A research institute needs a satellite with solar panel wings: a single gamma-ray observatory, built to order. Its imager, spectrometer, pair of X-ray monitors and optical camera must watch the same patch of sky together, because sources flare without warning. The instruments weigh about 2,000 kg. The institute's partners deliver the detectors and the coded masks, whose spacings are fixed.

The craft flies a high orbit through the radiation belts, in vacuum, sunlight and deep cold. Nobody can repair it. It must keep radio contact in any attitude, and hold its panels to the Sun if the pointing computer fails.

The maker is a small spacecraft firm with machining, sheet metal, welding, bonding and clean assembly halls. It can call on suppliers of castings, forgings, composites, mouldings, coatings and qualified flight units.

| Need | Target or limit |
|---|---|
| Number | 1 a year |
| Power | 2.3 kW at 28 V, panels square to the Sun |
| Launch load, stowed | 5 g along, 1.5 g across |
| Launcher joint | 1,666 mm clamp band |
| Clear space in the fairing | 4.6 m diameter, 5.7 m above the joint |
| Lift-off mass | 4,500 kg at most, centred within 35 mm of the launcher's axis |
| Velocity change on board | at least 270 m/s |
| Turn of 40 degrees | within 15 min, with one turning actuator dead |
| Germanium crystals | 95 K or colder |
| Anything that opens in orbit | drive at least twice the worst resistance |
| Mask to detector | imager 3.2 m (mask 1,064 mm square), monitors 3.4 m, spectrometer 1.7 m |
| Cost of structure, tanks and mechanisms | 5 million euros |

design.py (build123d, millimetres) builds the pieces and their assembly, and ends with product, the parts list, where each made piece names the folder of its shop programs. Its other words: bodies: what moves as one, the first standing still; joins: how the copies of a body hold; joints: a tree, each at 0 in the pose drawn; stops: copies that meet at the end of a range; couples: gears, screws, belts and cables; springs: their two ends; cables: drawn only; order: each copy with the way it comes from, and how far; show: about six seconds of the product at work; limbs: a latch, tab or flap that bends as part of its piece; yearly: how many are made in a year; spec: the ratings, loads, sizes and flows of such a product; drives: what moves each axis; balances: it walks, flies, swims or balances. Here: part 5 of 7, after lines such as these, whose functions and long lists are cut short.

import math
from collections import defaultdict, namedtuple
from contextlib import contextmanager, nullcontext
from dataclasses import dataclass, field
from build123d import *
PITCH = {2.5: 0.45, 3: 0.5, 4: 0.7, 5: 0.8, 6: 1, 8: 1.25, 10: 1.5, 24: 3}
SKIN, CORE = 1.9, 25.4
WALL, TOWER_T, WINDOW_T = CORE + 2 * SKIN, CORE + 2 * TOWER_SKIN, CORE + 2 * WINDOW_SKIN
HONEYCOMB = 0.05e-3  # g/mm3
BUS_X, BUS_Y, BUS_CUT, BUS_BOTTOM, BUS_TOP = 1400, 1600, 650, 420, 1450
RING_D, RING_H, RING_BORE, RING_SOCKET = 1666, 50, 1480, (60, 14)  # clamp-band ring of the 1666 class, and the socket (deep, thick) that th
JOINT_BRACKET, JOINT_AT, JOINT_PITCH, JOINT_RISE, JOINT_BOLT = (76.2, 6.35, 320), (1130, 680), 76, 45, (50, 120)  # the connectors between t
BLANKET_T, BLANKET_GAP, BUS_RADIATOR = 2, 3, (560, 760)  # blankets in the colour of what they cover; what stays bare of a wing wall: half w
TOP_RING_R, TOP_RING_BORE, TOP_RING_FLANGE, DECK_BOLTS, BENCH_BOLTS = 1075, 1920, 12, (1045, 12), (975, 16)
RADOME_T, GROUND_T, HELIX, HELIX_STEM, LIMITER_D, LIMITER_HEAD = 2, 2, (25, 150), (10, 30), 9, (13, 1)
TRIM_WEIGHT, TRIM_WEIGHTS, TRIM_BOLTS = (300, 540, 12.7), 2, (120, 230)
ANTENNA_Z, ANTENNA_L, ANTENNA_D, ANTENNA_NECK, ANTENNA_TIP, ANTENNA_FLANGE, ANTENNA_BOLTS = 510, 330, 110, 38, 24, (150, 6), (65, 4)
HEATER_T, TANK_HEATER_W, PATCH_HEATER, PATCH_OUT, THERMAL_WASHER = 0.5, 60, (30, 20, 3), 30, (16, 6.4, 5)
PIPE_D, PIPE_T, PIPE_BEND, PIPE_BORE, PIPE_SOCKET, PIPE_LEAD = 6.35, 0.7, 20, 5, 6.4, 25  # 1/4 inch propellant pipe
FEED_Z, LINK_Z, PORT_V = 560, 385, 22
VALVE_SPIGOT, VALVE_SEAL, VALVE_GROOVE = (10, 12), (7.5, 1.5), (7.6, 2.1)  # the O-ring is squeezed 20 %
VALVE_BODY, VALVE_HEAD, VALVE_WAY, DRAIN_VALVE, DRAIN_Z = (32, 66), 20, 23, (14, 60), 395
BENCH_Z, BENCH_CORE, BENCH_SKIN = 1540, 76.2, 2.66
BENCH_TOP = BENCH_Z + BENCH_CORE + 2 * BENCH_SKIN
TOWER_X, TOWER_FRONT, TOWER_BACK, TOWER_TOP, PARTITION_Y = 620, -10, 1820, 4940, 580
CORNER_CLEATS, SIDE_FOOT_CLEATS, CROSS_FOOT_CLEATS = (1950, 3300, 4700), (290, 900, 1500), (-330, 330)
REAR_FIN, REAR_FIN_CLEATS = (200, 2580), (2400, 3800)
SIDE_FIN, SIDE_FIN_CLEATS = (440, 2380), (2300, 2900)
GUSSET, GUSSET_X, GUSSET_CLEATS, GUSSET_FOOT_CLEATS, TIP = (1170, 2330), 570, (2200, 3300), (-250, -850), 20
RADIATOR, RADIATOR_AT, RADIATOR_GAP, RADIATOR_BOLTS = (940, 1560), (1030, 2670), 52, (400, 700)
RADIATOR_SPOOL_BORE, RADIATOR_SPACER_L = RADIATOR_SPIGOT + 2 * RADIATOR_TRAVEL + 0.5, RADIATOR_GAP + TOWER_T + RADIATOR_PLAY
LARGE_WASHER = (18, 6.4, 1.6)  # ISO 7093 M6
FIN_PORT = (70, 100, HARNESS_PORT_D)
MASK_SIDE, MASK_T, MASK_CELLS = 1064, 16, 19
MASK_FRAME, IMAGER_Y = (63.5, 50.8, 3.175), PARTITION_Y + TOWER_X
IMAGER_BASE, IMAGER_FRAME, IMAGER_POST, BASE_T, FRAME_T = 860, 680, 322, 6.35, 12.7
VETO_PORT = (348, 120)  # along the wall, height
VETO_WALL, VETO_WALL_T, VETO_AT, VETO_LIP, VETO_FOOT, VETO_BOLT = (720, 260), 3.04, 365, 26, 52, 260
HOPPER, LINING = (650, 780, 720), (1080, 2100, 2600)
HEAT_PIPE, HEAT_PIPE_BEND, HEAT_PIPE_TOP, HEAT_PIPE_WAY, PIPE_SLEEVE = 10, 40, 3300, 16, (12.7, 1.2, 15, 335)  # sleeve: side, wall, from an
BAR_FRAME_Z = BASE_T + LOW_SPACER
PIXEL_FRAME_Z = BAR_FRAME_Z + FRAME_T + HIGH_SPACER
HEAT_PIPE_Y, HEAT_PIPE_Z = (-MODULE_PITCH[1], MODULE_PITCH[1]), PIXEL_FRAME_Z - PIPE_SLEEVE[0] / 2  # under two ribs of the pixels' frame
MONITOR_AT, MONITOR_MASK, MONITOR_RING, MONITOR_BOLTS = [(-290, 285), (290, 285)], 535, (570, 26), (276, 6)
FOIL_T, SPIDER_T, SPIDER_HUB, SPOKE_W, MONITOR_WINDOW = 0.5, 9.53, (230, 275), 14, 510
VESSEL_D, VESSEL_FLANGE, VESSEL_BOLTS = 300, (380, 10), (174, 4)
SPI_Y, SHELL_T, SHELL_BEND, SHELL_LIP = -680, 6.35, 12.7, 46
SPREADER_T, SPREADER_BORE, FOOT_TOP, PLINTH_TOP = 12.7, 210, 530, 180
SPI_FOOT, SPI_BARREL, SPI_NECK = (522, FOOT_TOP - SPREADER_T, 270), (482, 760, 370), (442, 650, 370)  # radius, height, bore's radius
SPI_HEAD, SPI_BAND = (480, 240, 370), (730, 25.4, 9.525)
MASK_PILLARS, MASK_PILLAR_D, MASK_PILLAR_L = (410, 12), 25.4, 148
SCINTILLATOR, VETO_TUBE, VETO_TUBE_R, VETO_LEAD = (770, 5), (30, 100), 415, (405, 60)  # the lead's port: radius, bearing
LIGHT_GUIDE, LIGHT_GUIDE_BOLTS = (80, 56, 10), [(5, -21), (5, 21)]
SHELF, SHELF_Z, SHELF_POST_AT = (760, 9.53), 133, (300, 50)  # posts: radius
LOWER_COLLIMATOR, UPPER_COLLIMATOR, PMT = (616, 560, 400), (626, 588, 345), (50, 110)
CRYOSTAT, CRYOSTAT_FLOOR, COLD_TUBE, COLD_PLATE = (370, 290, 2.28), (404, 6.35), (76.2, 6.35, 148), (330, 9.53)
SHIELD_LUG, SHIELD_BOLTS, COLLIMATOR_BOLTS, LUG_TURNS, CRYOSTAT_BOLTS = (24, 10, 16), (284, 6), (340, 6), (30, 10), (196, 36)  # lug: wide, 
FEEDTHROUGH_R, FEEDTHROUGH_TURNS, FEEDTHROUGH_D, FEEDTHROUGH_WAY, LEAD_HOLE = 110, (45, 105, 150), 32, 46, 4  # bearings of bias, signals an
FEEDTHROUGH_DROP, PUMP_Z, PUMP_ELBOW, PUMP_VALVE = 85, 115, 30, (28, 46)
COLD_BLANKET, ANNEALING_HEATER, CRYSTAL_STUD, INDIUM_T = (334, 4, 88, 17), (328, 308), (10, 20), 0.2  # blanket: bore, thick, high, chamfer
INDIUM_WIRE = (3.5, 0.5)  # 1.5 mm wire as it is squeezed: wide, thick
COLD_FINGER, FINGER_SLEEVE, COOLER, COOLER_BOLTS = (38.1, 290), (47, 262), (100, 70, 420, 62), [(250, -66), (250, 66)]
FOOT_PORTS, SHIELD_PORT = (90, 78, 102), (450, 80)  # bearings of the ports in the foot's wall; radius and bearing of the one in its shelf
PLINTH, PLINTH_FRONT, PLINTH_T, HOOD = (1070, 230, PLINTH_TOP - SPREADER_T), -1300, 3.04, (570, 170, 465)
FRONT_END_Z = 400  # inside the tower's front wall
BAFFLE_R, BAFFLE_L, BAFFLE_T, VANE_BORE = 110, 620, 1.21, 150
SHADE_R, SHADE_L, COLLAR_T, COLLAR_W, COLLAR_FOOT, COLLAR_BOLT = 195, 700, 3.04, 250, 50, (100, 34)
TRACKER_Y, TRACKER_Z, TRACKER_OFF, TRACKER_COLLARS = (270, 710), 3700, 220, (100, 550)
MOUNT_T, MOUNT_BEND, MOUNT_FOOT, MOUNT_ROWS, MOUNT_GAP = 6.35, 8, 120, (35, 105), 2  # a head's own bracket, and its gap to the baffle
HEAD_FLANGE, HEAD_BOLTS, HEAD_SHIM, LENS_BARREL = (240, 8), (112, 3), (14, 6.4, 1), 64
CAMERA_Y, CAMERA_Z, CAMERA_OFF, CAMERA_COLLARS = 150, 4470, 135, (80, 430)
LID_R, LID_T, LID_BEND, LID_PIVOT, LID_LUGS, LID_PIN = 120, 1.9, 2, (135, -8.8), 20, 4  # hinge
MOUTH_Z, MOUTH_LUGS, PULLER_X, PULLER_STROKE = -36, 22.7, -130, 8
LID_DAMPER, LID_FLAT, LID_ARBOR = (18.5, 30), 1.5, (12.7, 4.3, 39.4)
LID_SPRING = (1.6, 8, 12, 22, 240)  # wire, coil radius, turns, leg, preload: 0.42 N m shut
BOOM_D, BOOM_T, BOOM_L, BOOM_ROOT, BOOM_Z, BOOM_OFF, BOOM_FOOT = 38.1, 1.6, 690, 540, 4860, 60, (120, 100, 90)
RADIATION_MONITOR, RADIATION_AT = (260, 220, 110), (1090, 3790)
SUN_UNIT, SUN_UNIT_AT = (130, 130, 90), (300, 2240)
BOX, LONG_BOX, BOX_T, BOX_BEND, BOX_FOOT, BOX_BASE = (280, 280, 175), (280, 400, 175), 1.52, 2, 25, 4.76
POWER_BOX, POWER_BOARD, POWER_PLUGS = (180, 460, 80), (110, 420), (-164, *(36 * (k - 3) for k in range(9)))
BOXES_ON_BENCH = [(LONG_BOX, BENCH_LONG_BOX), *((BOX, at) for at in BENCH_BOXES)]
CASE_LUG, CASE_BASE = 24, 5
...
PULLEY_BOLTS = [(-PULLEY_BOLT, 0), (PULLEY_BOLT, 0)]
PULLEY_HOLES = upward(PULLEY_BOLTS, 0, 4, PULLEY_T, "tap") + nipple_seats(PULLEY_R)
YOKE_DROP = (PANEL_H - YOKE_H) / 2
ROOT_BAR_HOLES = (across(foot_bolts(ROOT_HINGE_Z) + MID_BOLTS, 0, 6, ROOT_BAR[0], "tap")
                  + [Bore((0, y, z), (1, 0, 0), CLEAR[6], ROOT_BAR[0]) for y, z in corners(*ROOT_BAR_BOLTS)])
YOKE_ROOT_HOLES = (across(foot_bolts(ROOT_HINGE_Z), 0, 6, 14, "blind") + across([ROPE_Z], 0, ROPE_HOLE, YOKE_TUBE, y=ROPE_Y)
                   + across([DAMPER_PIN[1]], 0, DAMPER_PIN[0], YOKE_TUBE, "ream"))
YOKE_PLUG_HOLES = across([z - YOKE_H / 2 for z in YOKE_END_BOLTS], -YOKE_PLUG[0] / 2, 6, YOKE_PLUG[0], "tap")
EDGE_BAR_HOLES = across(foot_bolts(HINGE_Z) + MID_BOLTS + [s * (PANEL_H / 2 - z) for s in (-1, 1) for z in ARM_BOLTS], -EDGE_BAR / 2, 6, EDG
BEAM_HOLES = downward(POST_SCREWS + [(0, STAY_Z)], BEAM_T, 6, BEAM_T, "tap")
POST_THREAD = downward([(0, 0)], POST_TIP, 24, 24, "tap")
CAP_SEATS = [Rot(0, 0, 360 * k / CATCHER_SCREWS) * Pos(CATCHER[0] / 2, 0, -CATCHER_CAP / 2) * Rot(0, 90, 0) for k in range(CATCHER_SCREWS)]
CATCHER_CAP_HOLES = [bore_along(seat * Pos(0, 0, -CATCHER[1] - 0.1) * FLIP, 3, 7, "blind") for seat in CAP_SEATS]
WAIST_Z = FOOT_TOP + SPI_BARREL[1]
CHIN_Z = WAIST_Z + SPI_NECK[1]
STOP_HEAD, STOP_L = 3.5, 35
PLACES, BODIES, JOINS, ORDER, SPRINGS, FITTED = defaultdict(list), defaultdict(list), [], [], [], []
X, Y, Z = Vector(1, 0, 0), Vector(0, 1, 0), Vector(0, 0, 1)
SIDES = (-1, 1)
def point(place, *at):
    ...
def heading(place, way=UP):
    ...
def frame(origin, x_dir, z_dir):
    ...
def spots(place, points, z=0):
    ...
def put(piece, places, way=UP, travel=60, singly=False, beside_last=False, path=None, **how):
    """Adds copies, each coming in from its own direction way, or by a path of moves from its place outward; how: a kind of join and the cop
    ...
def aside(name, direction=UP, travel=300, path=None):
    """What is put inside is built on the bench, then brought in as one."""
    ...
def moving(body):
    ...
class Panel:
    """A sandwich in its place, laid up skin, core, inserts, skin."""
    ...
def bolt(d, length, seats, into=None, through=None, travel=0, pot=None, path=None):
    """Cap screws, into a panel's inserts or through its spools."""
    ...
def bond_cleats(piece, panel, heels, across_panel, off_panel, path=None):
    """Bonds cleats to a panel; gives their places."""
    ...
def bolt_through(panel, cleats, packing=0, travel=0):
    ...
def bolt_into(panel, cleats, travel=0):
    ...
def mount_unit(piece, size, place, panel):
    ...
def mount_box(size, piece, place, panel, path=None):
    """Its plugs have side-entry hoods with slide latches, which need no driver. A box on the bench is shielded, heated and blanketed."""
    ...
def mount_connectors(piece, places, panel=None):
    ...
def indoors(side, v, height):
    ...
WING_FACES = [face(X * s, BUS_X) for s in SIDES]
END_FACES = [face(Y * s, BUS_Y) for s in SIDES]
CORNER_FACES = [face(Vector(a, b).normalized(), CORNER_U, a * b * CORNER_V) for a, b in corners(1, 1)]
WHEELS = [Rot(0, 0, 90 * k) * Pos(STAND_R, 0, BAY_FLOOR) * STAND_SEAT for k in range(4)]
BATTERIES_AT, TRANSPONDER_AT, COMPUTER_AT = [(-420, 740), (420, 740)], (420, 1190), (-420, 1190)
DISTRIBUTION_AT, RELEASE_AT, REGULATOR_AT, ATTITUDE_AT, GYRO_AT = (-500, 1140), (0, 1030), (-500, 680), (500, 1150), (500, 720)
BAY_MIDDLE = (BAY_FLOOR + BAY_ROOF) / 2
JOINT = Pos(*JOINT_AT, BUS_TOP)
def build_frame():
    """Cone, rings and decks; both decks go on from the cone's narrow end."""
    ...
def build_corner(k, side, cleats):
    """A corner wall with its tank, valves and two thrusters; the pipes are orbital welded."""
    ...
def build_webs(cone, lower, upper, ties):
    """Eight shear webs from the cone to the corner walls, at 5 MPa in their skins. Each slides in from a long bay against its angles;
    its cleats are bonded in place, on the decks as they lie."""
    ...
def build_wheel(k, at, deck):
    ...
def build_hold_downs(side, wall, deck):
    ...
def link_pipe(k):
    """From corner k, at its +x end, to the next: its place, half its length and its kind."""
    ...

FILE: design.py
def build_service_module():
    """The long walls hang beside their bays on service loops of 600 while their units are plugged in, and are closed last."""
    cone, lower, upper, cleats = build_frame()
    manifolds, ties = zip(*(build_corner(k + 1, side, cleats[4 + k]) for k, side in enumerate(CORNER_FACES)))
    for manifold, at in zip(manifolds, spots(Location(), corners(*DRAIN_AT), DRAIN_Z)):
        put("Drain valve", at, DOWN, 200, weld=manifold)
    for k in range(4):
        place, half, kind = link_pipe(k)
        saddles = [put("Pipe saddle", at, DOWN, glue=lower.skin_at(at)) for at in spots(place, [(s * half / 2, 0) for s in (-1, 0, 1)], LINK_Z)]
        line = put(f"{kind} link pipe", place, DOWN, 200, weld=[manifolds[k], manifolds[(k + 1) % 4]], glue=saddles)
        put(f"{kind} line heater", place * Pos(0, 0, LINK_Z), DOWN, 20, glue=line)
    build_webs(cone, lower, upper, {web: tied for pair in ties for web, tied in pair.items()})
    for k, at in enumerate(WHEELS):
        build_wheel(k, at, lower)
    shaded = [("Central computer", AVIONICS, COMPUTER_AT), *(("Battery", BATTERY, at) for at in BATTERIES_AT)]
    for k, (side, units) in enumerate(zip(END_FACES, (shaded, []))):
        with aside(f"end wall {k + 1}", heading(side)):
            wall = Panel(END_WALL, side * Pos(0, 0, -WALL))
            wall.wrap("End wall blanket")
            wall.line_ports()
            for piece, size, at in [("Transponder", TRANSPONDER, TRANSPONDER_AT), *units]:
                mount_unit(piece, size, indoors(side, *at), wall)
            if units is shaded:
                stack = indoors(side, 0, BAY_MIDDLE)
                put("Trim weight", [stack * Pos(0, 0, n * TRIM_WEIGHT[2]) for n in range(TRIM_WEIGHTS)], singly=True)
                bolt(6, 45, spots(stack, TRIM_WEIGHT_BOLTS, TRIM_WEIGHTS * TRIM_WEIGHT[2]), into=wall)
        bolt_through(wall, cleats[2 + k])
        seat = side * Pos(0, ANTENNA_Z, GROUND_T)
        put("Antenna helix", side * Pos(0, ANTENNA_Z))
        put("Antenna cone", seat, travel=200)
        put("Flange sleeve", spots(seat, circle_of(*ANTENNA_BOLTS)), travel=20)
        bolt(6, 25, spots(seat, circle_of(*ANTENNA_BOLTS), ANTENNA_FLANGE[1] + LIMITER_HEAD[1]), into=wall)
    walls, avionics = [], ({"Failure detection unit": REGULATOR_AT, "Attitude computer": ATTITUDE_AT}, {"Main regulator": REGULATOR_AT})
    for k, (side, units) in enumerate(zip(WING_FACES, avionics)):
        with aside(f"wing wall {k + 1}", heading(side)):
            walls.append(Panel(WING_WALL, side * Pos(0, 0, -WALL)))
            walls[k].wrap("Wing wall blanket")
            walls[k].line_ports()
            mount_connectors("Wing connector", [side * Pos(*WING_CONNECTOR)], walls[k])
            mount_unit("Gyro package", GYRO, indoors(side, *GYRO_AT), walls[k])
            for piece, at in units.items():
                mount_unit(piece, AVIONICS, indoors(side, *at), walls[k])
            mount_box(POWER_BOX, "Distribution board", indoors(side, *DISTRIBUTION_AT), walls[k])
            mount_box(POWER_BOX, "Release board", indoors(side, *RELEASE_AT), walls[k])
        bolt_through(walls[k], cleats[k])
    upper.wrap("Upper deck blanket")
    put("Connector bracket", JOINT)
    bolt(6, 20, spots(JOINT, JOINT_BOLTS, JOINT_BRACKET[1]), into=upper)
    mount_connectors("Module connector", [JOINT * seat for seat in JOINT_SEATS])
    for side, wall in zip(WING_FACES, walls):
        build_hold_downs(side, wall, upper)
    return walls


IMAGER, SPI = Pos(0, IMAGER_Y, BENCH_TOP), Pos(0, SPI_Y, BENCH_TOP)
HEAT_PIPES = [IMAGER * turn * Pos(0, y, HEAT_PIPE_Z) for turn in HALF_TURN for y in HEAT_PIPE_Y]


def build_imager(bench):
    """Gives the heat pipes' sleeves."""
    base = put("Imager base", IMAGER)
    put("Floor veto", spots(IMAGER, MODULES, BASE_T), glue=base)
    put("Low pillar", spots(IMAGER, IMAGER_POSTS, BASE_T), travel=100)
    put("Bar module", spots(IMAGER, MODULES, BAR_FRAME_Z + FRAME_T), glue=put("Detector frame", IMAGER * Pos(0, 0, BAR_FRAME_Z)))
    put("High pillar", spots(IMAGER, IMAGER_POSTS, BAR_FRAME_Z + FRAME_T), travel=100)
    with aside("pixel layer"):
        upper = put("Detector frame", IMAGER * Pos(0, 0, PIXEL_FRAME_Z))
        sleeves = put("Pipe sleeve", [at * Pos(sum(PIPE_SLEEVE[2:]) / 2, 0) for at in HEAT_PIPES], DOWN, glue=upper)
        put("Frame heater", IMAGER * Pos(0, 0, PIXEL_FRAME_Z - HEATER_T), DOWN, glue=upper)
        put("Pixel module", spots(IMAGER, MODULES, PIXEL_FRAME_Z + FRAME_T), glue=upper)
    bolt(8, 160, spots(IMAGER, IMAGER_POSTS, PIXEL_FRAME_Z + FRAME_T), into=bench)
    for k, turn in enumerate(QUARTERS):
        at = IMAGER * turn * Pos(VETO_AT, 0, BASE_T)
        with aside(f"veto wall {k + 1}"):
            wall = put("Veto wall", at)
            put("Short cable bush", at * frame((0, *VETO_PORT), Y, X), DOWN, 20, glue=wall)
            put("Side veto", [at * frame((0, s * IMAGER_FRAME / 4, VETO_WALL[1] / 2), Y, -X) for s in SIDES], glue=wall)
    bolt(8, 25, spots(IMAGER, VETO_BOLTS, BASE_T + VETO_WALL_T), into=bench)
    rim = IMAGER * Pos(0, 0, BASE_T + VETO_WALL[1])
    put("Hopper", rim)
    bolt(4, 12, spots(rim, HOPPER_BOLTS, 1))
    for x, y in HOPPER_BOLTS:
        put("Nut M4", rim * Pos(x, y, -VETO_WALL_T) * FLIP, path=[Z * -20, (5 * x, 5 * y, 0)])
    return sleeves


def line_with_lead(wall, middle, inward):
    at = frame(middle + Z * (LINING[2] + LINING[1] / 2), Z.cross(inward), inward)
    put("Lead lining", at, glue=wall.skin_at(at))


def build_tower(bench):
    """Gives the side walls, the back wall and the front wall."""
    corner, roof, cross = {s: [] for s in SIDES}, [], []
    for kind, y, way in ((TOWER_WALL, PARTITION_Y + TOWER_T, Y), (TOWER_WALL, TOWER_BACK - TOWER_T, -Y), (TOWER_FACE, TOWER_FRONT + TOWER_T, Y)):
        with aside(f"cross wall {len(cross) + 1}"):
            wall = Panel(kind, frame((0, y + TOWER_T * (way == -Y), 0), X, -Y))
            feet = bond_cleats("Plain cleat", wall, [(x, y, BENCH_TOP) for x in CROSS_FOOT_CLEATS], Z, way)
            roof.append(bond_cleats("Tapped cleat", wall, [(0, y, TOWER_TOP)], -Z, way))
            for s in SIDES:
                corner[s] += bond_cleats("Tapped cleat", wall, [(s * INNER_X, y, z) for z in CORNER_CLEATS], X * -s, way)
            if kind is TOWER_WALL:
                line_with_lead(wall, Y * y, way)
            else:
                wall.line_ports()
                mount_unit("Germanium front end", FRONT_END, frame((0, y, BENCH_TOP + FRONT_END_Z), X, Y), wall)
        bolt_into(bench, feet)
        cross.append(wall)
    imager_roof, monitor_roof, sides = roof[0] + roof[1], roof[2], {}
    for s in SIDES:
        with aside(f"tower side {s}", tuple(X * s)):
            sides[s] = Panel(TOWER_SIDE, frame((INNER_X if s > 0 else -TOWER_X, 0, 0), Y, X))
            feet = bond_cleats("Plain cleat", sides[s], [(s * TOWER_X, y, BENCH_TOP) for y in SIDE_FOOT_CLEATS], Z, X * s)
            imager_roof += bond_cleats("Tapped cleat", sides[s], [(s * INNER_X, IMAGER_Y, TOWER_TOP)], -Z, X * -s)
            monitor_roof += bond_cleats("Tapped cleat", sides[s], [(s * INNER_X, MONITOR_AT[0][1], TOWER_TOP)], -Z, X * -s)
            sides[s].line_ports()
            sides[s].wrap("Right tower blanket" if s > 0 else "Left tower blanket", s > 0)
            line_with_lead(sides[s], Vector(s * INNER_X, IMAGER_Y), X * -s)
        bolt_through(sides[s], corner[s])
        bolt_into(bench, feet)
    cross[2].wrap("Tower front blanket")
    top = Pos(0, IMAGER_Y, TOWER_TOP + WINDOW_T)
    with aside("imager mask"):
        carrier = Panel(MASK_CARRIER, Pos(0, IMAGER_Y, TOWER_TOP))
        bars = put("Mask frame bar", [top * turn * Pos(0, TOWER_X - MASK_FRAME[0] / 2, MASK_FRAME[1] / 2) for turn in QUARTERS], singly=True, glue=carrier.skin_at(top))
    bolt_through(carrier, imager_roof, MASK_FRAME[2], 100)
    put("Imager mask", top)
    bolt(6, 40, spots(top, all_round(MASK_BOLTS), MASK_T), into=carrier)
    put("Mask cover", top * Pos(0, 0, MASK_FRAME[1]), glue=bars)
    with aside("monitor deck"):
        deck = Panel(MONITOR_DECK, Pos(0, 0, TOWER_TOP))
    bolt_through(deck, monitor_roof)
    for seat in spots(Location(), MONITOR_AT, TOWER_TOP + WALL):
        put("Monitor ring", seat)
        put("Monitor mask", seat * Pos(0, 0, MONITOR_RING[1]))
        put("Monitor spider", seat * Pos(0, 0, MONITOR_RING[1] + FOIL_T))
        bolt(6, 50, spots(seat, circle_of(*MONITOR_BOLTS, 0), MONITOR_RING[1] + FOIL_T + SPIDER_T), into=deck)
    return sides, *cross[1:]


def outdoors(s, y, z):
    """On a side wall of the tower: y up, z outward."""
    return frame((s * TOWER_X, y, z), Y * s, X * s)


def build_fins(bench, s, side, front, heat_pipes):
    """Rear fin, side fin, gusset and radiator of one side. The fins come in just over the bench's blankets."""
    x, out, lift = s * TOWER_X, X * s, Z * (BLANKET_T + BLANKET_GAP) / 2
    with aside(f"rear fin {s}", path=[lift, out * 300]):
        panel = Panel(REAR_FIN_PANEL, frame((x, TOWER_BACK - TOWER_T * (s < 0), BENCH_TOP), out, Y * -s))
        panel.wrap("Rear fin blanket", s > 0)
        upright = bond_cleats("Plain cleat", panel, [(x, TOWER_BACK - TOWER_T, z) for z in REAR_FIN_CLEATS], out, -Y)
    bolt_into(side, upright)
    with aside(f"side fin {s}", path=[lift, out * 500]):
        panel = Panel(SIDE_FIN_PANEL, frame((x, TOWER_FRONT + WALL * (s > 0), BENCH_TOP), out, Y * -s))
        panel.sheathe("Side fin blanket", SIDE_FIN[0])
        panel.line_ports()
        upright = bond_cleats("Plain cleat", panel, [(x, TOWER_FRONT + WALL, z) for z in SIDE_FIN_CLEATS], out, Y)
        feet = bond_cleats("Plain cleat", panel, [(x + s * SIDE_FIN[0] / 2, TOWER_FRONT + WALL, BENCH_TOP)], Z, Y)
    bolt_into(side, upright)
    bolt_into(bench, feet)
    with aside(f"gusset {s}", path=[lift, Y * -300]):
        panel = Panel(GUSSET_PANEL, frame((s * GUSSET_X + WALL * (s > 0), TOWER_FRONT, BENCH_TOP), -Y, -X))
        panel.sheathe("Gusset blanket", GUSSET[0])
        panel.line_ports()
        upright = bond_cleats("Plain cleat", panel, [(s * GUSSET_X, TOWER_FRONT, z) for z in GUSSET_CLEATS], -Y, -out)
        feet = bond_cleats("Plain cleat", panel, [(s * (GUSSET_X + WALL), y, BENCH_TOP) for y in GUSSET_FOOT_CLEATS], Z, out)
    bolt_into(front, upright)
    bolt_into(bench, feet)
    at = outdoors(s, *RADIATOR_AT)
    put("Radiator spacer", spots(at, corners(*RADIATOR_BOLTS)))
    with aside(f"radiator {s}", tuple(out)):
        panel = Panel(RADIATOR_PANEL, at * Pos(0, 0, RADIATOR_GAP))
    JOINS.extend([name, panel.skin_at(at), "glue"] for name in heat_pipes)
    seats = spots(at, corners(*RADIATOR_BOLTS), RADIATOR_SPACER_L)
    for seat in seats:
        panel.pot(seat, "Radiator spool")
    put("Large washer", seats, travel=10)
    bolt(6, 100, [seat * Pos(0, 0, LARGE_WASHER[2]) for seat in seats], into=side)


COLD_Z = CRYOSTAT_Z + CRYOSTAT_FLOOR[1] + COLD_TUBE[2]
PLINTH_AT = Pos(0, PLINTH_FRONT, BENCH_TOP + SPREADER_T)

def build_spectrometer(bench):
    def level(z):
        return SPI * Pos(0, 0, z)

    put("Spreader heater", level(SPREADER_T), glue=put("Heat spreader", SPI))
    for turn in QUARTERS:
        put("Stirling cooler", level(SPREADER_T) * turn, travel=130)
        bolt(6, 16, spots(level(SPREADER_T) * turn, COOLER_BOLTS, CASE_BASE))
    put("Shelf pillar", spots(SPI, SHELF_POSTS, SPREADER_T), travel=140)
    shelf = put("Shield shelf", level(SHELF_Z))
    bolt(8, 160, spots(SPI, SHELF_POSTS, SHIELD_Z), into=bench)
    put("Rear shield", level(SHIELD_Z))
    with aside("cryostat"):
        floor = put("Cryostat floor", level(CRYOSTAT_Z))
        tube = put("Cold tube", level(COLD_Z - COLD_TUBE[2]), glue=floor)
        for piece, at, turn in zip(("Cryostat feedthrough", "Signal feedthrough", "Pump elbow"), FEEDTHROUGHS, FEEDTHROUGH_TURNS):
            put(piece, SPI * Pos(*at, CRYOSTAT_Z) * Rot(0, 0, turn), DOWN, glue=floor)
        with aside("cold plate"):
            cold = put("Cold plate", level(COLD_Z), glue=tube)
            put("Germanium crystal", spots(SPI, CRYSTALS, COLD_Z + COLD_PLATE[1]), travel=100)
            put("Nut M10", [seat * FLIP for seat in spots(SPI, OUTER_CRYSTALS, COLD_Z)], travel=20)
            put("Indium foil", level(COLD_Z - INDIUM_T), DOWN, 20)
            finger = put("Cold finger", level(COLD_Z - INDIUM_T), DOWN)
            put("Finger sleeve", level(COLD_Z - FINGER_SLEEVE[1]), DOWN, 300, glue=finger)
            lining = put("Plate blanket", level(COLD_Z - COLD_BLANKET[1]), DOWN, 300, glue=cold)
            put("Annealing heater", level(COLD_Z + COLD_PLATE[1]), glue=cold)
        put("Crystal blanket", level(COLD_Z), travel=120, glue=lining)
    rim = CRYOSTAT_Z + CRYOSTAT_FLOOR[1] + INDIUM_WIRE[1]
    put("Cryostat seal", level(rim - INDIUM_WIRE[1]), travel=300)
    put("Cryostat cap", level(rim + CRYOSTAT[1]) * FLIP, DOWN, 300)
    bolt(4, 16, spots(SPI, circle_of(*CRYOSTAT_BOLTS), rim + CRYOSTAT[2]))
    put("Side shield", level(CRYOSTAT_Z), travel=340)
    bolt(8, 70, spots(SPI, SHIELD_LUGS, CRYOSTAT_Z + SHIELD_LUG[1]))
    put("Collimator post", spots(SPI, SHELF_POSTS, SHIELD_Z), travel=400, glue=shelf)
    z = FOOT_TOP
    with aside("collimator", UP, z + 20):  # it lifts off again as one, to reach coolers and cryostat
        foot = put("Spectrometer foot", level(z) * FLIP)
        put("Short cable bush", level(z) * Rot(0, 0, SHIELD_PORT[1]) * Pos(SHIELD_PORT[0], 0) * FLIP, DOWN, glue=foot)
        put("Cable bush", [SPI * Rot(0, 0, bearing) * frame((SPI_FOOT[0], 0, FIN_PORT[1]), Y, -X) for bearing in FOOT_PORTS], DOWN, 40, glue=foot)
        put("Lower collimator", level(z))
        bolt(8, 30, spots(SPI, FOOT_LUGS, z + SHIELD_LUG[1]))
        put("Nut M8", [seat * FLIP for seat in spots(SPI, FOOT_LUGS, z - SHELL_T)], travel=20)
        put("Upper collimator", level(z + LOWER_COLLIMATOR[2]))
        bolt(8, 25, spots(SPI, RING_LUGS, z + LOWER_COLLIMATOR[2] + SHIELD_LUG[1]))
    bolt(8, 40, spots(SPI, FOOT_BOLTS_AT, SPREADER_T + SHELL_T), into=bench)
    put("Foot blanket", SPI, path=[Y * 20, Z * 600], glue=foot)
    put("Pump valve", SPI * Rot(0, 0, PUMP_TURN) * Pos(FEEDTHROUGH_R + PUMP_ELBOW_HOLES[0].at[0], 0, PUMP_Z) * Rot(0, 90, 0), travel=SPI_FOOT[0] - FEEDTHROUGH_R)
    barrel = put("Spectrometer barrel", level(z + SPI_BARREL[1]) * FLIP, DOWN, SPI_BARREL[1] + 20)
    bolt(6, 14, spots(SPI, shell_bolts(SPI_BARREL), z + SHELL_T))
    put("Lower barrel blanket", SPI, travel=SPI_BARREL[1] + 50, glue=barrel)
    put("Spectrometer band", level(SPI_BAND[0]), travel=600, glue=barrel)
    put("Upper barrel blanket", SPI, travel=600, glue=barrel)
    neck = level(CHIN_Z)
    with aside("spectrometer mask"):
        section = put("Spectrometer neck", neck * FLIP)
        put("Short cable bush", neck * Pos(*polar(*VETO_LEAD), -SHELL_T), DOWN, glue=section)
        put("Neck blanket", SPI, travel=SPI_NECK[1] + 50, glue=section)
        with aside("spectrometer head"):
            head = put("Spectrometer head", neck)
            put("Head blanket", SPI, DOWN, 260, glue=head)
        scintillator = put("Plastic scintillator", neck * Pos(0, 0, SHELL_T), travel=260)
        put("Veto photomultiplier", [neck * turn * Pos(VETO_TUBE_R, 0, SHELL_T) for turn in QUARTERS], travel=260, glue=scintillator)
        bolt(4, 16, spots(neck, VETO_TUBE_BOLTS, SHELL_T + LIGHT_GUIDE[2]))
        put("Mask pillar", spots(neck, circle_of(*MASK_PILLARS), SHELL_T), travel=260)
        bolt(6, 25, [seat * FLIP for seat in spots(neck, circle_of(*MASK_PILLARS), -SHELL_T)])
        with aside("spectrometer lid", UP, 100):
            lid = Panel(SPI_LID, neck * Pos(0, 0, SHELL_T + MASK_PILLAR_L))
            plane = lid.place * Pos(0, 0, WINDOW_T)
            put("Mask block", spots(plane, MASK_BLOCKS), travel=40, glue=lid.skin_at(plane))
        bolt(6, 40, spots(plane, circle_of(*MASK_PILLARS)), through=lid)
        put("Spectrometer cover", neck * Pos(0, 0, SPI_HEAD[1]), glue=head)
    for x, y in shell_bolts(SPI_NECK):
        bolt(6, 14, [SPI * Pos(x, y, WAIST_Z + SHELL_T)], path=[Z * 20, (x / 8, y / 8, 0), Z * 1000])  # down past the overhanging head
    top = PLINTH_AT * Pos(0, 0, PLINTH[2])
    with aside("cooler radiator", (0, -1, 0)):
        plinth = put("Radiator plinth", PLINTH_AT)
        cheeks = put("Hood cheek", [top * frame((x, 0, 0), Y, X) for x in (-HOOD[0] / 2, HOOD[0] / 2 - PLINTH_T)], (0, 1, 0), weld=plinth)
        put("Radiator hood", PLINTH_AT, (0, -1, 1), 250, weld=[plinth, *cheeks])
        put("Cooler drive", [top * at for at in COOLER_DRIVE_AT])
        bolt(6, 16, spots(top, COOLER_DRIVE_BOLTS, CASE_BASE))
        put("Nut M6", [seat * FLIP for seat in spots(top, COOLER_DRIVE_BOLTS, -PLINTH_T)], travel=20)
    bolt(6, 40, spots(PLINTH_AT, PLINTH_BOLTS, PLINTH_T), into=bench)


TRACKERS = [Pos(TOWER_X + TRACKER_OFF, y, TRACKER_Z) for y in TRACKER_Y]
CAMERA = Pos(-TOWER_X - CAMERA_OFF, CAMERA_Y, CAMERA_Z) * Rot(0, 0, 180)
MOUTH = CAMERA * Pos(0, 0, BAFFLE_L) * Rot(0, 0, -90)
PULLER = MOUTH * Pos(PULLER_X - LID_T, 0, PULLER_Z) * Rot(0, -90, 0)
BOOM_TIPS = {s: frame((s * (BOOM_ROOT - BOOM_FOOT[0] / 2 + BOOM_L), TOWER_FRONT - BOOM_OFF, BOOM_Z), Y * s, X * s) for s in SIDES}


def build_baffle(at, head, kind, off, heights, wall):
    """An optical head on its bracket; then its baffle with its vanes, lowered through two collars. Gives the tube and its top vane."""
    def hang(piece, z, t, rows, length):
        name = put(f"{kind} {piece}", at * Pos(0, 0, z), (1, 0, 0))
        bolt(6, length, [at * Pos(t - off, s * COLLAR_BOLT[0], z - row) * Rot(0, 90, 0) for s in SIDES for row in rows], into=wall)
        return name

    hang("bracket", MOUNT_Z, MOUNT_T, MOUNT_ROWS, 20)
    with aside(f"optical head {len(PLACES['Baffle tube']) + 1}", DOWN, 60):
        put(head, at)
        put("Head shim", spots(at, circle_of(*HEAD_BOLTS, 0), HEAD_Z), travel=20)
    bolt(6, 16, [seat * FLIP for seat in spots(at, circle_of(*HEAD_BOLTS, 0), HEAD_Z - HEAD_FLANGE[1])], travel=2 * MOUNT_FOOT)
    collars = [hang("collar", z, COLLAR_T, COLLAR_BOLT[1:], 16) for z in heights]
    with aside(f"baffle {len(PLACES['Baffle tube']) + 1}", UP, 900):
        tube = put("Baffle tube", at, glue=collars)
        vanes = put("Baffle vane", [at * Pos(0, 0, BAFFLE_L * k / 3 - COLLAR_T) for k in (1, 2, 3)], travel=450, singly=True, glue=tube)
    return tube, vanes[-1]


def put_spring(piece, size, turn, place, first, second, **how):
    """A torsion spring, its first leg on one body and its second on the other."""
    wire, radius, turns, leg, _ = size
    name = put(piece, place, **how)
    tip = point(place * Rot(0, 0, turn), leg, -radius, (turns + turn / 360) * (wire + COIL_GAP))
    SPRINGS.append({"copy": name, "from": [first, point(place, -leg, -radius)], "to": [second, tip]})


def build_optics(sides, front):
    for at in TRACKERS:
        _, vane = build_baffle(at, "Star tracker", "Tracker", TRACKER_OFF, TRACKER_COLLARS, sides[1])
        put("Tracker shade", at * Pos(0, 0, BAFFLE_L), glue=vane)
    tube, _ = build_baffle(CAMERA, "Optical camera", "Camera", CAMERA_OFF, CAMERA_COLLARS, sides[-1])
    mouth = put("Camera mouth", MOUTH, glue=tube)
    pivot = MOUTH * Pos(LID_PIVOT[0], 0, LID_PIVOT[1]) * Rot(-90, 0, 0)
    with aside("cover spring", UP, 60):
        put_spring("Cover spring", LID_SPRING, 90, pivot * Pos(0, 0, -10), "camera cover", "frame")
        put("Spring arbor", pivot * Pos(0, 0, -LID_ARBOR[2] / 2))
    lug = pivot * Pos(0, 0, MOUTH_LUGS + LID_T)
    with moving("camera cover"):
        cover = put("Camera cover", MOUTH)
    put("Cover damper case", lug, travel=70, glue=mouth)
    with moving("camera cover"):
        put("Cover damper shaft", lug, beside_last=True, glue=cover)
    put("Nut M10", PULLER * Pos(0, 0, -LID_T) * FLIP, (1, 0, 0), 30)
    put("Puller case", PULLER, travel=30)
    with moving("puller pin"):
        put("Puller pin", PULLER, beside_last=True)
    for s, sensor in zip(SIDES, ("Fine sun sensor", "Coarse sun sensor")):
        at = frame((s * BOOM_ROOT, TOWER_FRONT, BOOM_Z), X, -Y)
        foot = put("Boom foot", at)
        bolt(6, 16, spots(at, BOOM_BOLTS, COLLAR_T), into=front)
        put(sensor, BOOM_TIPS[s], glue=put("Boom", BOOM_TIPS[s] * Pos(0, 0, -BOOM_L), travel=120, glue=foot))
    mount_unit("Radiation monitor", RADIATION_MONITOR, outdoors(-1, *RADIATION_AT) * Rot(0, 0, 180), sides[-1])
    mount_unit("Sun sensor unit", SUN_UNIT, outdoors(-1, *SUN_UNIT_AT) * Rot(0, 0, 180), sides[-1])


def on_bench(x, y):
    """A box's place, its plugs toward the middle."""
    return Pos(x, y, BENCH_TOP) * Rot(0, 0, 180 * (x < 0))


def build_payload_module():
    """Gives the bench. The boxes slide in from its edges, under the heat pipes."""
    bench = Panel(BENCH, Pos(0, 0, BENCH_Z))
    put("Bench skirt", bench.place, DOWN, 100, glue=[name for name, _ in bench.skins[0]])
    sleeves = build_imager(bench)
    for at in spots(Location(), MONITOR_AT, BENCH_TOP):
        put("Monitor detector", at, travel=200)
        bolt(6, 25, spots(at, circle_of(*VESSEL_BOLTS), VESSEL_FLANGE[1]), into=bench)
    sides, back, front = build_tower(bench)
    skins = [name for name, _ in bench.skins[1]]
    for piece, under in (("Left bench blanket", skins), ("Right bench blanket", skins), ("Middle bench blanket", skins[:2])):
        put(piece, Pos(0, 0, BENCH_TOP), glue=under)
    heat_pipes = [put("Heat pipe", at, (1, 0, 0), TOWER_X + 50, glue=sleeve) for at, sleeve in zip(HEAT_PIPES, sleeves)]
    build_spectrometer(bench)
    for size, at in BOXES_ON_BENCH:
        mount_box(size, "Instrument board", on_bench(*at), bench, [Z * 60, X * math.copysign(400, at[0])])
    for s in SIDES:
        build_fins(bench, s, sides[s], front, heat_pipes[:2] if s > 0 else heat_pipes[2:])
    back.wrap("Tower back blanket", 0)
    build_optics(sides, front)
    return bench


# The left wing is the right one turned over, so that both show their cells to the Sun.
WINGS = {"left": Pos(0, 0, WING_Z) * Rot(0, 180, 0), "right": Pos(0, 0, WING_Z)}
LOOP_LEVELS = [(1, MID_EDGE), (-1, PANEL_H / 2), (1, PANEL_H / 2), (-1, PANEL_H / 2)]  # on the yoke and on panels 1 to 3: which way up, and the edge
YOKE_X = ROOT_X + HALF_GAP
HEELS, LATCHES = {}, defaultdict(list)


def link(hand, k):
    """The body inside hinge k."""
    return "frame" if k == 0 else f"{hand} yoke" if k == 1 else f"{hand} panel {k - 1}"


def fold_side(k):
    return 1 if k % 2 else -1


def hinge_line(hand, k):
    """On hinge k (0 is the root); turning about its z folds the wing."""
    return WINGS[hand] * frame((HINGE_X[k], fold_side(k) * OFFSET, 0), X, Z * fold_side(k))


def fittings(hand, k):
    return [hinge_line(hand, k) * Pos(0, 0, s * (HINGE_Z if k else ROOT_HINGE_Z)) for s in SIDES]


def panel_frame(hand, k):
    """In the middle of panel k (from 1), z toward the Sun."""
    return WINGS[hand] * Pos(HINGE_X[k] + PANEL_PITCH / 2, 0, 0) * Rot(-90, 0, 0)


def fit_forks(hand, k, length=30):
    forward = Rot(0, 90, 0)
    for s, at in zip(SIDES, fittings(hand, k)):
        put("Hinge fork" if s > 0 else "Floating fork", at, (1, 0, 0 if k else s))
        bolt(6, length, [at * Pos(-FOOT_FACE, -OFFSET, z) * forward for z in (-FOOT_BOLT, FOOT_BOLT)])
        put("Nut M5", at * Pos(-FOOT_FACE, STOP_Y, ARM_MID) * forward)
        HEELS[hand, k] = [put("Stop screw", at * Pos(HEEL_X - STOP_HEAD, STOP_Y, ARM_MID) * forward)]
    put("Latch switch", at * Pos(-FOOT_FACE, SWITCH_Y, ARM_MID) * forward)


def fit_tongues(hand, k):
    for at in fittings(hand, k):
        tongue = put("Hinge tongue", at, (-1, 0, 0))
        bolt(6, 30, [at * Pos(FOOT_FACE, -OFFSET, s * FOOT_BOLT) * Rot(0, -90, 0) for s in SIDES])
        put_spring("Hinge spring", HINGE_SPRING, 0, at * Pos(0, 0, SPRING_Z), link(hand, k), link(hand, k + 1), way=(-1, 0, 0))
        put("Hinge bush", at, DOWN, glue=tongue)
    HEELS[hand, k].append(tongue)


def close_hinge(hand, k):
    """Pins go in from the wing's edges; then their clips, and the latch on the locating fork."""
    with moving(link(hand, k)):
        for at, turn in zip(fittings(hand, k), (FLIP, Location())):
            put("Hinge pin", at * turn, travel=85)
            put("Pin clip", at * turn * Pos(0, 0, CLIP_Z) * Rot(0, 0, -90), (-1, 0, 0), 25)
        leaf = fittings(hand, k)[1] * Pos(0, EAR_R, LEAF_Z) * Rot(-90, 0, 0)
        LATCHES[hand].append({"name": f"{hand} latch {k + 1}", "of": put("Latch leaf", leaf, travel=20), "box": [[-FOOT_FACE, -LEAF_W, -LEAF_T], [0, LEAF_W, 2 * LEAF_T]],
                              "at": point(leaf, -FOOT_FACE, 0), "axis": heading(leaf, (0, -1, 0)), "range": [0, LATCH_LIFT]})
        bolt(2.5, 6, spots(leaf, [(x, 0) for x in LEAF_SCREWS], LEAF_T))


def fit_pulley(hand, loop, outer):
    """The pulley at one end of a loop is fast to the link beyond that end."""
    k, (up, edge) = loop + outer, LOOP_LEVELS[loop]
    at = WINGS[hand] * frame((HINGE_X[k], fold_side(k) * OFFSET, up * edge), X if outer else -X, Z * up)
    on_yoke, top = (loop, outer) == (1, False), at * Pos(0, 0, ARM_RISE + ARM_T)
    put("Yoke pulley arm" if on_yoke else "Pulley arm", at, (-1, 0, 0))
    bolt(6, 25 if on_yoke else 20, [at * Pos(HALF_GAP - ARM_T, -OFFSET, -z - YOKE_DROP * on_yoke) * Rot(0, -90, 0) for z in ARM_BOLTS])
    if k:
        put("Pulley", top)
        bolt(4, 16, [seat * FLIP for seat in spots(at, PULLEY_BOLTS, ARM_RISE)])
        return None
    axis = WINGS[hand] * Pos(ROOT_X, -OFFSET)
    put("Damper case", axis, (1, 0, 0))
    with moving(link(hand, 1)):
        lever = put("Damper lever", axis, beside_last=True)
    put("Root pulley", top)
    bolt(4, 25, spots(top, PULLEY_BOLTS, PULLEY_T))
    return lever


def build_yoke(hand, lever):
    at = WINGS[hand] * Pos(YOKE_X, 0, 0)
    middle, far, upright = at * Pos(YOKE_TUBE + YOKE_SPAN / 2, 0, 0), at * Pos(YOKE_TUBE + YOKE_SPAN, 0, 0), Rot(90, 0, 0)
    halves = (Location(), FLIP)
    cross = put("Yoke cross bar", far)
    put("Yoke plug", [far * turn * Pos(YOKE_TUBE - CROSS_T - YOKE_PLUG[0] / 2, 0, YOKE_H / 2) for turn in halves], travel=240, glue=cross)
    spine = put("Yoke spine", middle * upright)
    struts = put("Yoke strut", [middle * turn * upright * Pos(0, (STRUT_ROOT + STRUT_TIP) / 2) * Rot(0, 0, STRUT_ANGLE) for turn in halves])
    root = put("Yoke root", at, (-1, 0, 0), glue=lever)  # the crank's pin is a dry slip fit, so that the damper comes off
    for z, way in ((CORE / 2, UP), (-CORE / 2 - YOKE_PLATE, DOWN)):
        put("Yoke root plate", at * upright * Pos(0, 0, z), way, glue=[root, spine, *struts])
        put("Yoke tee plate", far * upright * Pos(0, 0, z), way, glue=[cross, spine])
        for turn, strut in zip(halves, struts):
            put("Yoke corner plate", far * turn * upright * Pos(0, YOKE_H / 2, z), way, glue=[cross, strut])


def build_panel(hand, k):
    at = panel_frame(hand, k)
    back = put("Panel skin", [at * turn * Pos(0, 0, -CORE / 2 - PANEL_SKIN) for turn in HALF_TURN], singly=True)
    core = put("Panel core", at * Pos(0, 0, -CORE / 2), glue=back)
    bars = put("Panel edge bar", [at * Pos(s * (PANEL_W - EDGE_BAR) / 2, 0) * Rot(90, 0, 0) for s in SIDES], (0, 1, 0), glue=back)
    pottings = put("Bush potting", spots(at, corners(*HOLD_AT), -CORE / 2), glue=core)
    for turn, skin, pair in zip(HALF_TURN, back, (pottings[:2], pottings[2:])):
        JOINS.extend([name, skin, "glue"] for name in pair)
        front = put("Panel skin", at * turn * Pos(0, 0, CORE / 2), glue=[core, *bars, *pair])
        put("Cell blanket", at * turn * Pos(0, 0, CORE / 2 + PANEL_SKIN), glue=front)
    outward = FLIP if k % 2 else Location()  # in the folded stack
    bushes = [put("Hold-down bush", seat * outward * Pos(0, 0, -OFFSET), glue=potting) for seat, potting in zip(spots(at, corners(*HOLD_AT)), pottings)]
    if k < PANELS:
        return
    for bush, end in zip(bushes, spots(at, corners(*HOLD_AT), OFFSET)):
        floor = end * Pos(0, 0, HOLD_CONE[1] - HOLD_SEAT[1])
        put("Catcher tube", end * Pos(0, 0, -CATCHER_LAP), glue=bush)
        put("Kick spring", floor, travel=250)
        put("Hold-down rod", floor * Pos(0, 0, KICK_L), travel=270)
        mouth = end * Pos(0, 0, CATCHER[2] - CATCHER_LAP)
        with aside(f"cap on {bush}", heading(end), 40):
            put("Crush pad", floor * Pos(0, 0, KICK_L + ROD_HEAD[1]), DOWN, 20, glue=put("Catcher cap", mouth))
        bolt(3, 8, [mouth * seat for seat in CAP_SEATS])


def build_wing(hand, wall):
    wing = WINGS[hand]
    root = wing * Pos(BUS_X, 0, 0)
    put("Root bar", root, (1, 0, 0))
    bolt(6, 40, [root * Pos(ROOT_BAR[0], y, z) * Rot(0, 90, 0) for y, z in corners(*ROOT_BAR_BOLTS)], into=wall)
    lever = fit_pulley(hand, 0, False)
    fit_forks(hand, 0, 40)
    for k in range(PANELS + 1):
        body = link(hand, k + 1)
        with aside(body, heading(wing, (1, 0, 0)), 120), moving(body):
            if k:
                build_panel(hand, k)
                fit_pulley(hand, k - 1, True)
            else:
                build_yoke(hand, lever)
            fit_tongues(hand, k)
            if k < PANELS:
                fit_forks(hand, k + 1, 30 if k else 40)
            if k < PANELS - 1:
                fit_pulley(hand, k + 1, False)
        close_hinge(hand, k)


def build_craft():
    walls = build_service_module()
    with aside("payload module"):
        bench = build_payload_module()
    for x, y in circle_of(*BENCH_BOLTS):  # the module bolts go in from inside the cone, which is entered through its mouth
        bolt(8, 35, [Pos(x, y, BENCH_Z - TOP_RING_FLANGE) * FLIP], into=bench, pot="Bench spool", path=[Z * -40, (-x, -y, -1000), Z * -700])
    put("Mouth blanket", Pos(0, 0, RING_H - RING_FLANGE - BLANKET_T), DOWN, glue="Separation ring-1")
    for hand, wall in zip(WINGS, walls):
        build_wing(hand, wall)
    for panel in FITTED:
        panel.fill()


build_craft()

# ================================================================ pieces
AL, SHEET_AL, HARD_AL, TITANIUM = "aluminium 6061-T6", "aluminium 5052-H32", "aluminium 7075-T6", "titanium grade 2"
STAINLESS, SPRING_STEEL, LAMINATE = "stainless steel 304", "stainless spring steel 301", "phenolic laminate"


def threads(bores):
    return [{"male": False, "d": b.d, "pitch": PITCH[b.d], "from": b.at, "to": tuple(Vector(b.at) + Vector(b.way) * b.depth)}
            for b in bores if b.kind in ("tap", "blind")]


def made(material, finish, bores=(), **more):
    return {"material": material, "finish": finish, **({"threads": threads(bores)} if threads(bores) else {}), **more}


def bought(name, material, finish, grams, **more):
    return {"bought": name, "material": material, "finish": finish, "grams": grams, **more}


def stud(d, pitch, z0, z1):
    return [{"male": True, "d": d, "pitch": pitch, "from": [0, 0, z0], "to": [0, 0, z1]}]


def honeycomb_core(outline, windows, depth, finish):
    area = abs(sum(a[0] * b[1] - a[1] * b[0] for a, b in zip(outline, outline[1:] + outline[:1]))) / 2 if isinstance(outline, list) else math.pi * outline ** 2 / 4
    area -= sum(math.pi * d * d / 4 for _, _, d in windows)
    return bought(f"aluminium honeycomb {depth} mm, 50 kg/m3, cut to outline", "aluminium honeycomb", finish, round(area * depth * HONEYCOMB))


def electronics(name, grams, finish=BLACK):
    return bought(name, "aluminium", finish, grams)


def heater(shape, watts, grams, degrees=10):
    return bought(f"foil heater {shape}, 28 V {watts} W, two circuits, each with a {degrees} C thermostat and a thermal cut-out", "polyimide foil", "brown plastic", grams)


def insulation(shape, colour, grams):
    return bought(f"multilayer insulation {shape}, 15 layers, cut to pattern", "polyimide foil", colour.replace("paint", "plastic"), grams)


def bayonet(use):
    return bought(f"bayonet connector pair, {use}", "aluminium", BARE, 90)


def shield_ring(name, tubes, grams, bores=()):
    return bought(f"bismuth germanate {name} in its aluminium housing with bolting lugs, {tubes} photomultipliers with their supplies", "bismuth germanate", BLACK, grams,
                  **({"threads": threads(bores)} if bores else {}))


SELF_READING = "with its bias supply, pulse-height converters and addressed RS-422 output"
MOTOR = "frameless brushless motor 115 x 20, 28 V, 0.055 N m/A, 1.1 ohm, 0.25 N m at 4.5 A, with Hall sensors"
PIN_PULLER, ROTARY_DAMPER = "shape-memory linear actuator (pin puller) 28 V 1 A, 45 N, 8 mm stroke", "viscous rotary damper with crank, 250 N m s/rad, 40 N m"
COVER_DAMPER, MICROSWITCH = "viscous rotary damper with flatted 4 mm shaft, 0.25 N m s/rad, 1 N m", "sealed plunger microswitch M6, 28 V 1 A"
MADE = {
    **{p.sheet_name(k): made(AL, p.colour) for p in SANDWICHES for k in range(len(p.sheets))},
    "Insert": made(AL, BARE, INSERT_HOLES), "Heavy insert": made(AL, BARE, HEAVY_INSERT_HOLES), "Spool": made(AL, BARE), "Bench spool": made(AL, BARE, BENCH_SPOOL_HOLES),
    "Tapped cleat": made(AL, BARE, TAPPED_CLEAT_HOLES), "Plain cleat": made(AL, GREEN),
    "Web angle": made(SHEET_AL, BARE), "Short web tie": made(SHEET_AL, BARE), "Long web tie": made(SHEET_AL, BARE), "Deck hoop": made(AL, BARE), "Top ring half": made(AL, BARE, TOP_RING_HOLES),
    "Cone segment": made(SHEET_AL, GREY), "Antenna cone": made("PA12", RED), "Trim weight": made(STAINLESS, "stainless steel"),
    "Tank half": made(TITANIUM, WHITE), "Tank flange": made(TITANIUM, GREY), "Tank boss": made(TITANIUM, "titanium"),
    "Tank pipe": made(TITANIUM, "titanium"), "Short link pipe": made(TITANIUM, "titanium"), "Long link pipe": made(TITANIUM, "titanium"),
    "Manifold": made(TITANIUM, "titanium", MANIFOLD_HOLES), "Thruster block": made(TITANIUM, RED, THRUSTER_BLOCK_HOLES),
    "Wheel stand": made(SHEET_AL, BLACK, STAND_HOLES), "Wheel base": made(AL, BARE, WHEEL_BASE_HOLES), "Wheel shaft": made(STAINLESS, "stainless steel", SHAFT_HOLES),
    "Clamp washer": made(STAINLESS, "stainless steel"), "Wheel hub": made(STAINLESS, "stainless steel", HUB_HOLES), "Flywheel": made(STAINLESS, "stainless steel", FLYWHEEL_HOLES),
    "Inner spacer": made(STAINLESS, "stainless steel"), "Outer spacer": made(STAINLESS, "stainless steel"), "Wheel cover": made(SHEET_AL, BLACK),
    "Wheel driver board": made("FR4", "green"), "Distribution board": made("FR4", "green"), "Release board": made("FR4", "green"), "Instrument board": made("FR4", "green"),
    "Board spacer": made(AL, BARE), "Power box base": made(AL, RED, box_base_holes(POWER_BOX)), "Power box cover": made(SHEET_AL, RED),
    "Box base": made(AL, RED, box_base_holes(BOX)), "Long box base": made(AL, RED, box_base_holes(LONG_BOX)), "Box cover": made(SHEET_AL, RED), "Long box cover": made(SHEET_AL, RED),
    "Mask frame bar": made(AL, YELLOW), "Imager base": made(AL, BARE), "Detector frame": made(AL, BARE), "Low pillar": made(TITANIUM, "titanium"), "High pillar": made(AL, BARE),
    "Veto wall": made(SHEET_AL, BLACK), "Monitor ring": made(AL, ORANGE), "Monitor spider": made(AL, ORANGE), "Radiator spacer": made(TITANIUM, GREEN),

    "Spectrometer foot": made(SHEET_AL, CYAN, SPI_FOOT_HOLES), "Spectrometer barrel": made(SHEET_AL, CYAN, SPI_BARREL_HOLES),
    "Spectrometer neck": made(SHEET_AL, CYAN), "Spectrometer head": made(SHEET_AL, CYAN, SPI_HEAD_HOLES), "Spectrometer band": made(AL, CYAN),
    "Mask pillar": made(AL, BARE, MASK_PILLAR_HOLES), "Shield shelf": made(AL, BARE, SHELF_HOLES), "Shelf pillar": made(AL, BARE), "Collimator post": made(AL, BARE),
    "Cryostat floor": made(AL, BARE), "Cryostat cap": made(SHEET_AL, BARE), "Cold tube": made(LAMINATE, "brown plastic"), "Cold plate": made(AL, BARE), "Cold finger": made("copper", "copper", COLD_FINGER_HOLES),
    "Radiator plinth": made(SHEET_AL, CYAN), "Radiator hood": made(SHEET_AL, CYAN),
    "Baffle tube": made(SHEET_AL, BROWN, inside=BLACK), "Baffle vane": made(AL, BLACK), "Tracker shade": made(SHEET_AL, BROWN, inside=BLACK),
    "Tracker collar": made(SHEET_AL, BROWN), "Camera collar": made(SHEET_AL, BROWN), "Camera mouth": made(SHEET_AL, ORANGE), "Camera cover": made(SHEET_AL, ORANGE),
    "Cover spring": made(SPRING_STEEL, "stainless steel"), "Boom foot": made(SHEET_AL, WHITE), "Boom": made(AL, WHITE),
    "Hinge fork": made(HARD_AL, BLUE, FORK_HOLES), "Floating fork": made(HARD_AL, BLUE, FLOATING_FORK_HOLES), "Hinge tongue": made(HARD_AL, BLUE),
    "Hinge bush": made("phosphor bronze", "bronze"), "Hinge pin": made(STAINLESS, "stainless steel"),
    "Hinge spring": made(SPRING_STEEL, "stainless steel"), "Latch leaf": made(SPRING_STEEL, "stainless steel", flexible=True),
    "Pulley": made(AL, BARE, PULLEY_HOLES), "Root pulley": made(AL, BARE), "Pulley arm": made(SHEET_AL, BLUE), "Yoke pulley arm": made(SHEET_AL, BLUE),
    "Root bar": made(AL, BLUE, ROOT_BAR_HOLES), "Yoke root": made(AL, BLUE, YOKE_ROOT_HOLES), "Yoke cross bar": made(AL, BLUE), "Yoke plug": made(AL, BLUE, YOKE_PLUG_HOLES),
    "Yoke strut": made(AL, BLUE), "Yoke spine": made(AL, BLUE), "Yoke root plate": made(AL, BLUE), "Yoke corner plate": made(AL, BLUE), "Yoke tee plate": made(AL, BLUE),
    "Panel skin": made(AL, BLUE), "Panel edge bar": made(AL, BLUE, EDGE_BAR_HOLES), "Hold-down bush": made(AL, BLUE),
    "Hold-down beam": made(AL, GREY, BEAM_HOLES), "Hold-down stay": made(SHEET_AL, WHITE), "Hold-down post": made(AL, GREY, POST_THREAD),
    "Kick spring": made(SPRING_STEEL, "stainless steel"), "Catcher tube": made(AL, BLUE), "Catcher cap": made(AL, BLUE, CATCHER_CAP_HOLES),
    "Diaphragm retainer": made(AL, BARE), "Heat spreader": made(AL, CYAN, SPREADER_HOLES), "Spring arbor": made(AL, BARE),
    "Bead ledge": made(TITANIUM, "titanium", LEDGE_HOLES), "Connector bracket": made(AL, WHITE, JOINT_BRACKET_HOLES), "Hold-down channel": made(AL, GREY), "Pipe sleeve": made(AL, BARE),
    "Tracker bracket": made(SHEET_AL, BROWN, MOUNT_HOLES), "Camera bracket": made(SHEET_AL, BROWN, MOUNT_HOLES), "Hood cheek": made(SHEET_AL, CYAN),
    "Board shield": made(STAINLESS, "stainless steel"), "Radiator spool": made(AL, BARE),
}
BOUGHT = {
    **{f"{p.name} core": honeycomb_core(p.outline, p.windows, p.core, p.colour) for p in SANDWICHES},
    "Panel core": honeycomb_core(corners(PANEL_W / 2 - EDGE_BAR, PANEL_H / 2), [], CORE, BLUE),
    "Cell blanket": bought("gallium arsenide solar cell strings with cover glass, 32 V 170 W", "glass", "#0c0c8c plastic", 2000),
    "Separation ring": bought("spacecraft ring for a 1666 clamp band, seamless and finish turned", HARD_AL, BARE, 36600, threads=threads(RING_HOLES)),
    "Tank diaphragm": bought("ribbed EPDM diaphragm for a 590 hydrazine tank", "rubber EPDM", "black rubber", 1250),
    "Tank hood": insulation("hood under white glass cloth, sewn on wire hoops", WHITE, 600), "Flange blanket": insulation("ring", GREY, 50),
    "Tank jacket": insulation("tank jacket", BARE, 550), "Skirt blanket": insulation("cone wrap", GREY, 700), "Mouth blanket": insulation("disc", GREY, 1000),
    "Corner wall blanket": insulation("blanket", GREY, 300), "End wall blanket": insulation("blanket", GREY, 750), "Wing wall blanket": insulation("blanket", GREY, 600),
    "Lower deck blanket": insulation("blanket", WHITE, 2700), "Upper deck blanket": insulation("blanket", WHITE, 2200),
    "Left tower blanket": insulation("blanket", GREEN, 2800), "Right tower blanket": insulation("blanket", GREEN, 2800),
    "Tower front blanket": insulation("blanket", GREEN, 1800), "Tower back blanket": insulation("blanket", GREEN, 2600),
    "Bench skirt": insulation("tray", GREEN, 1800), "Left bench blanket": insulation("blanket", GREEN, 270), "Right bench blanket": insulation("blanket", GREEN, 500),
    "Middle bench blanket": insulation("blanket", GREEN, 120), "Side fin blanket": insulation("sleeve", GREEN, 550), "Gusset blanket": insulation("sleeve", GREEN, 1400),
    "Rear fin blanket": insulation("blanket", GREEN, 240), "Box blanket": insulation("cap", RED, 130), "Long box blanket": insulation("cap", RED, 170),
    "Foot blanket": insulation("half wrap", CYAN, 430), "Lower barrel blanket": insulation("wrap", CYAN, 440), "Upper barrel blanket": insulation("wrap", CYAN, 820),
    "Neck blanket": insulation("wrap", CYAN, 990), "Head blanket": insulation("wrap", CYAN, 430),
    "Head shim": bought("laminated peel shim 14 x 6.4 x 1, leaves of 0.05", "stainless steel", "stainless steel", 1),
    "Box heater": heater("strip 180 x 25", 8, 14, 0), "Spreader heater": heater("ring 430 x 220", 150, 110, -20),
    "Plate blanket": insulation("disc", BARE, 40), "Crystal blanket": insulation("hood", BARE, 90),
    "Thermal washer": bought("insulating washer 16 x 6.4 x 5", "glass laminate", "brown plastic", 1.6),
    "Tank heater": heater("band", 25, 80), "Patch heater": heater("patch", 4, 12), "Block heater": heater("patch", 12, 12), "Pipe heater": heater("strip 350 long", 2, 4),
    "Frame heater": heater("strip 580 x 25", 40, 30, -10), "Annealing heater": heater("ring 328 x 308 with Pt100 sensor", 20, 20, 100),
    "Heat pipe": bought("gas-loaded ammonia heat pipe 10 x 10, 100 W m, bent to pattern", "aluminium", BARE, 450),
    "Short line heater": heater(f"strip {2 * (LINK_X[0] - PIPE_BEND):.0f} long", 6, 15), "Long line heater": heater(f"strip {2 * (LINK_Y[1] - PIPE_BEND):.0f} long", 7, 18),
    "Fill valve": bought("nitrogen fill valve, 24 bar, weld-in", TITANIUM, WHITE, 15),
    "Latch valve": bought("twin propellant latch valve with filter, each coil 28 V 0.5 A, 24 bar", TITANIUM, "titanium", 900),
    "Thruster": bought("hydrazine thruster 20 N with valve and thermostatted valve and catalyst warmers, 28 V 0.8 A", "nickel alloy", RED, 400, threads=stud(10, 1.5, 0, -12)),
    "Pressure sensor": bought("pressure sensor 30 bar, 28 V", TITANIUM, "titanium", 120, threads=stud(8, 1.25, 0, -9)),
    "Drain valve": bought("fill and drain valve, 24 bar, weld-in", TITANIUM, "titanium", 55),
    "Valve seal": {"bought": "ORING {}x{}".format(*VALVE_SEAL), "material": "rubber EPDM"},
    "Thruster seal": bought("bonded seal M10, stainless with EPDM lip", "stainless steel", "stainless steel", 1),
    "Port seal": bought("bonded seal M8, stainless with EPDM lip", "stainless steel", "stainless steel", 0.5),
    "Pipe saddle": bought("insulating stand-off for 6.35 mm pipe", "PPS-GF40", "white plastic", 22),
    "Antenna helix": bought("S-band quadrifilar helix on its former and vented ground plate, with coaxial socket", "glass laminate", "copper", 150),
    "Separation switch": bought(MICROSWITCH + ", break contact, 38 long", "stainless steel", "stainless steel", 18, threads=stud(6, 1, 0, -12)),
    "Arming plug": bayonet("32 ways of 7.5 A, as arming plug"), "Battery plug": bayonet("6 ways of 23 A, as isolating plug"), "Umbilical socket": bayonet("26 ways of 7.5 A, lanyard release"),
    "Wing connector": bayonet("8 ways of 13 A and 12 for signals"), "Module connector": bayonet("8 ways of 13 A and 24 for signals"),
    "Flange sleeve": bought("headed compression limiter for M6, 9 x 6", "stainless steel", "stainless steel", 2),
    "Grommet": bought("push-in silicone grommet for a 14 hole in 6.4 plate", "silicone", "black rubber", 1, flexible=True),
    "Turnbuckle": bought("swaged turnbuckle for 2 mm wire rope, 2.5 kN", "stainless steel", "stainless steel", 9),
    "Cover damper case": bought(COVER_DAMPER, "stainless steel", "stainless steel", 35), "Cover damper shaft": bought(COVER_DAMPER, "stainless steel", "stainless steel", 6),
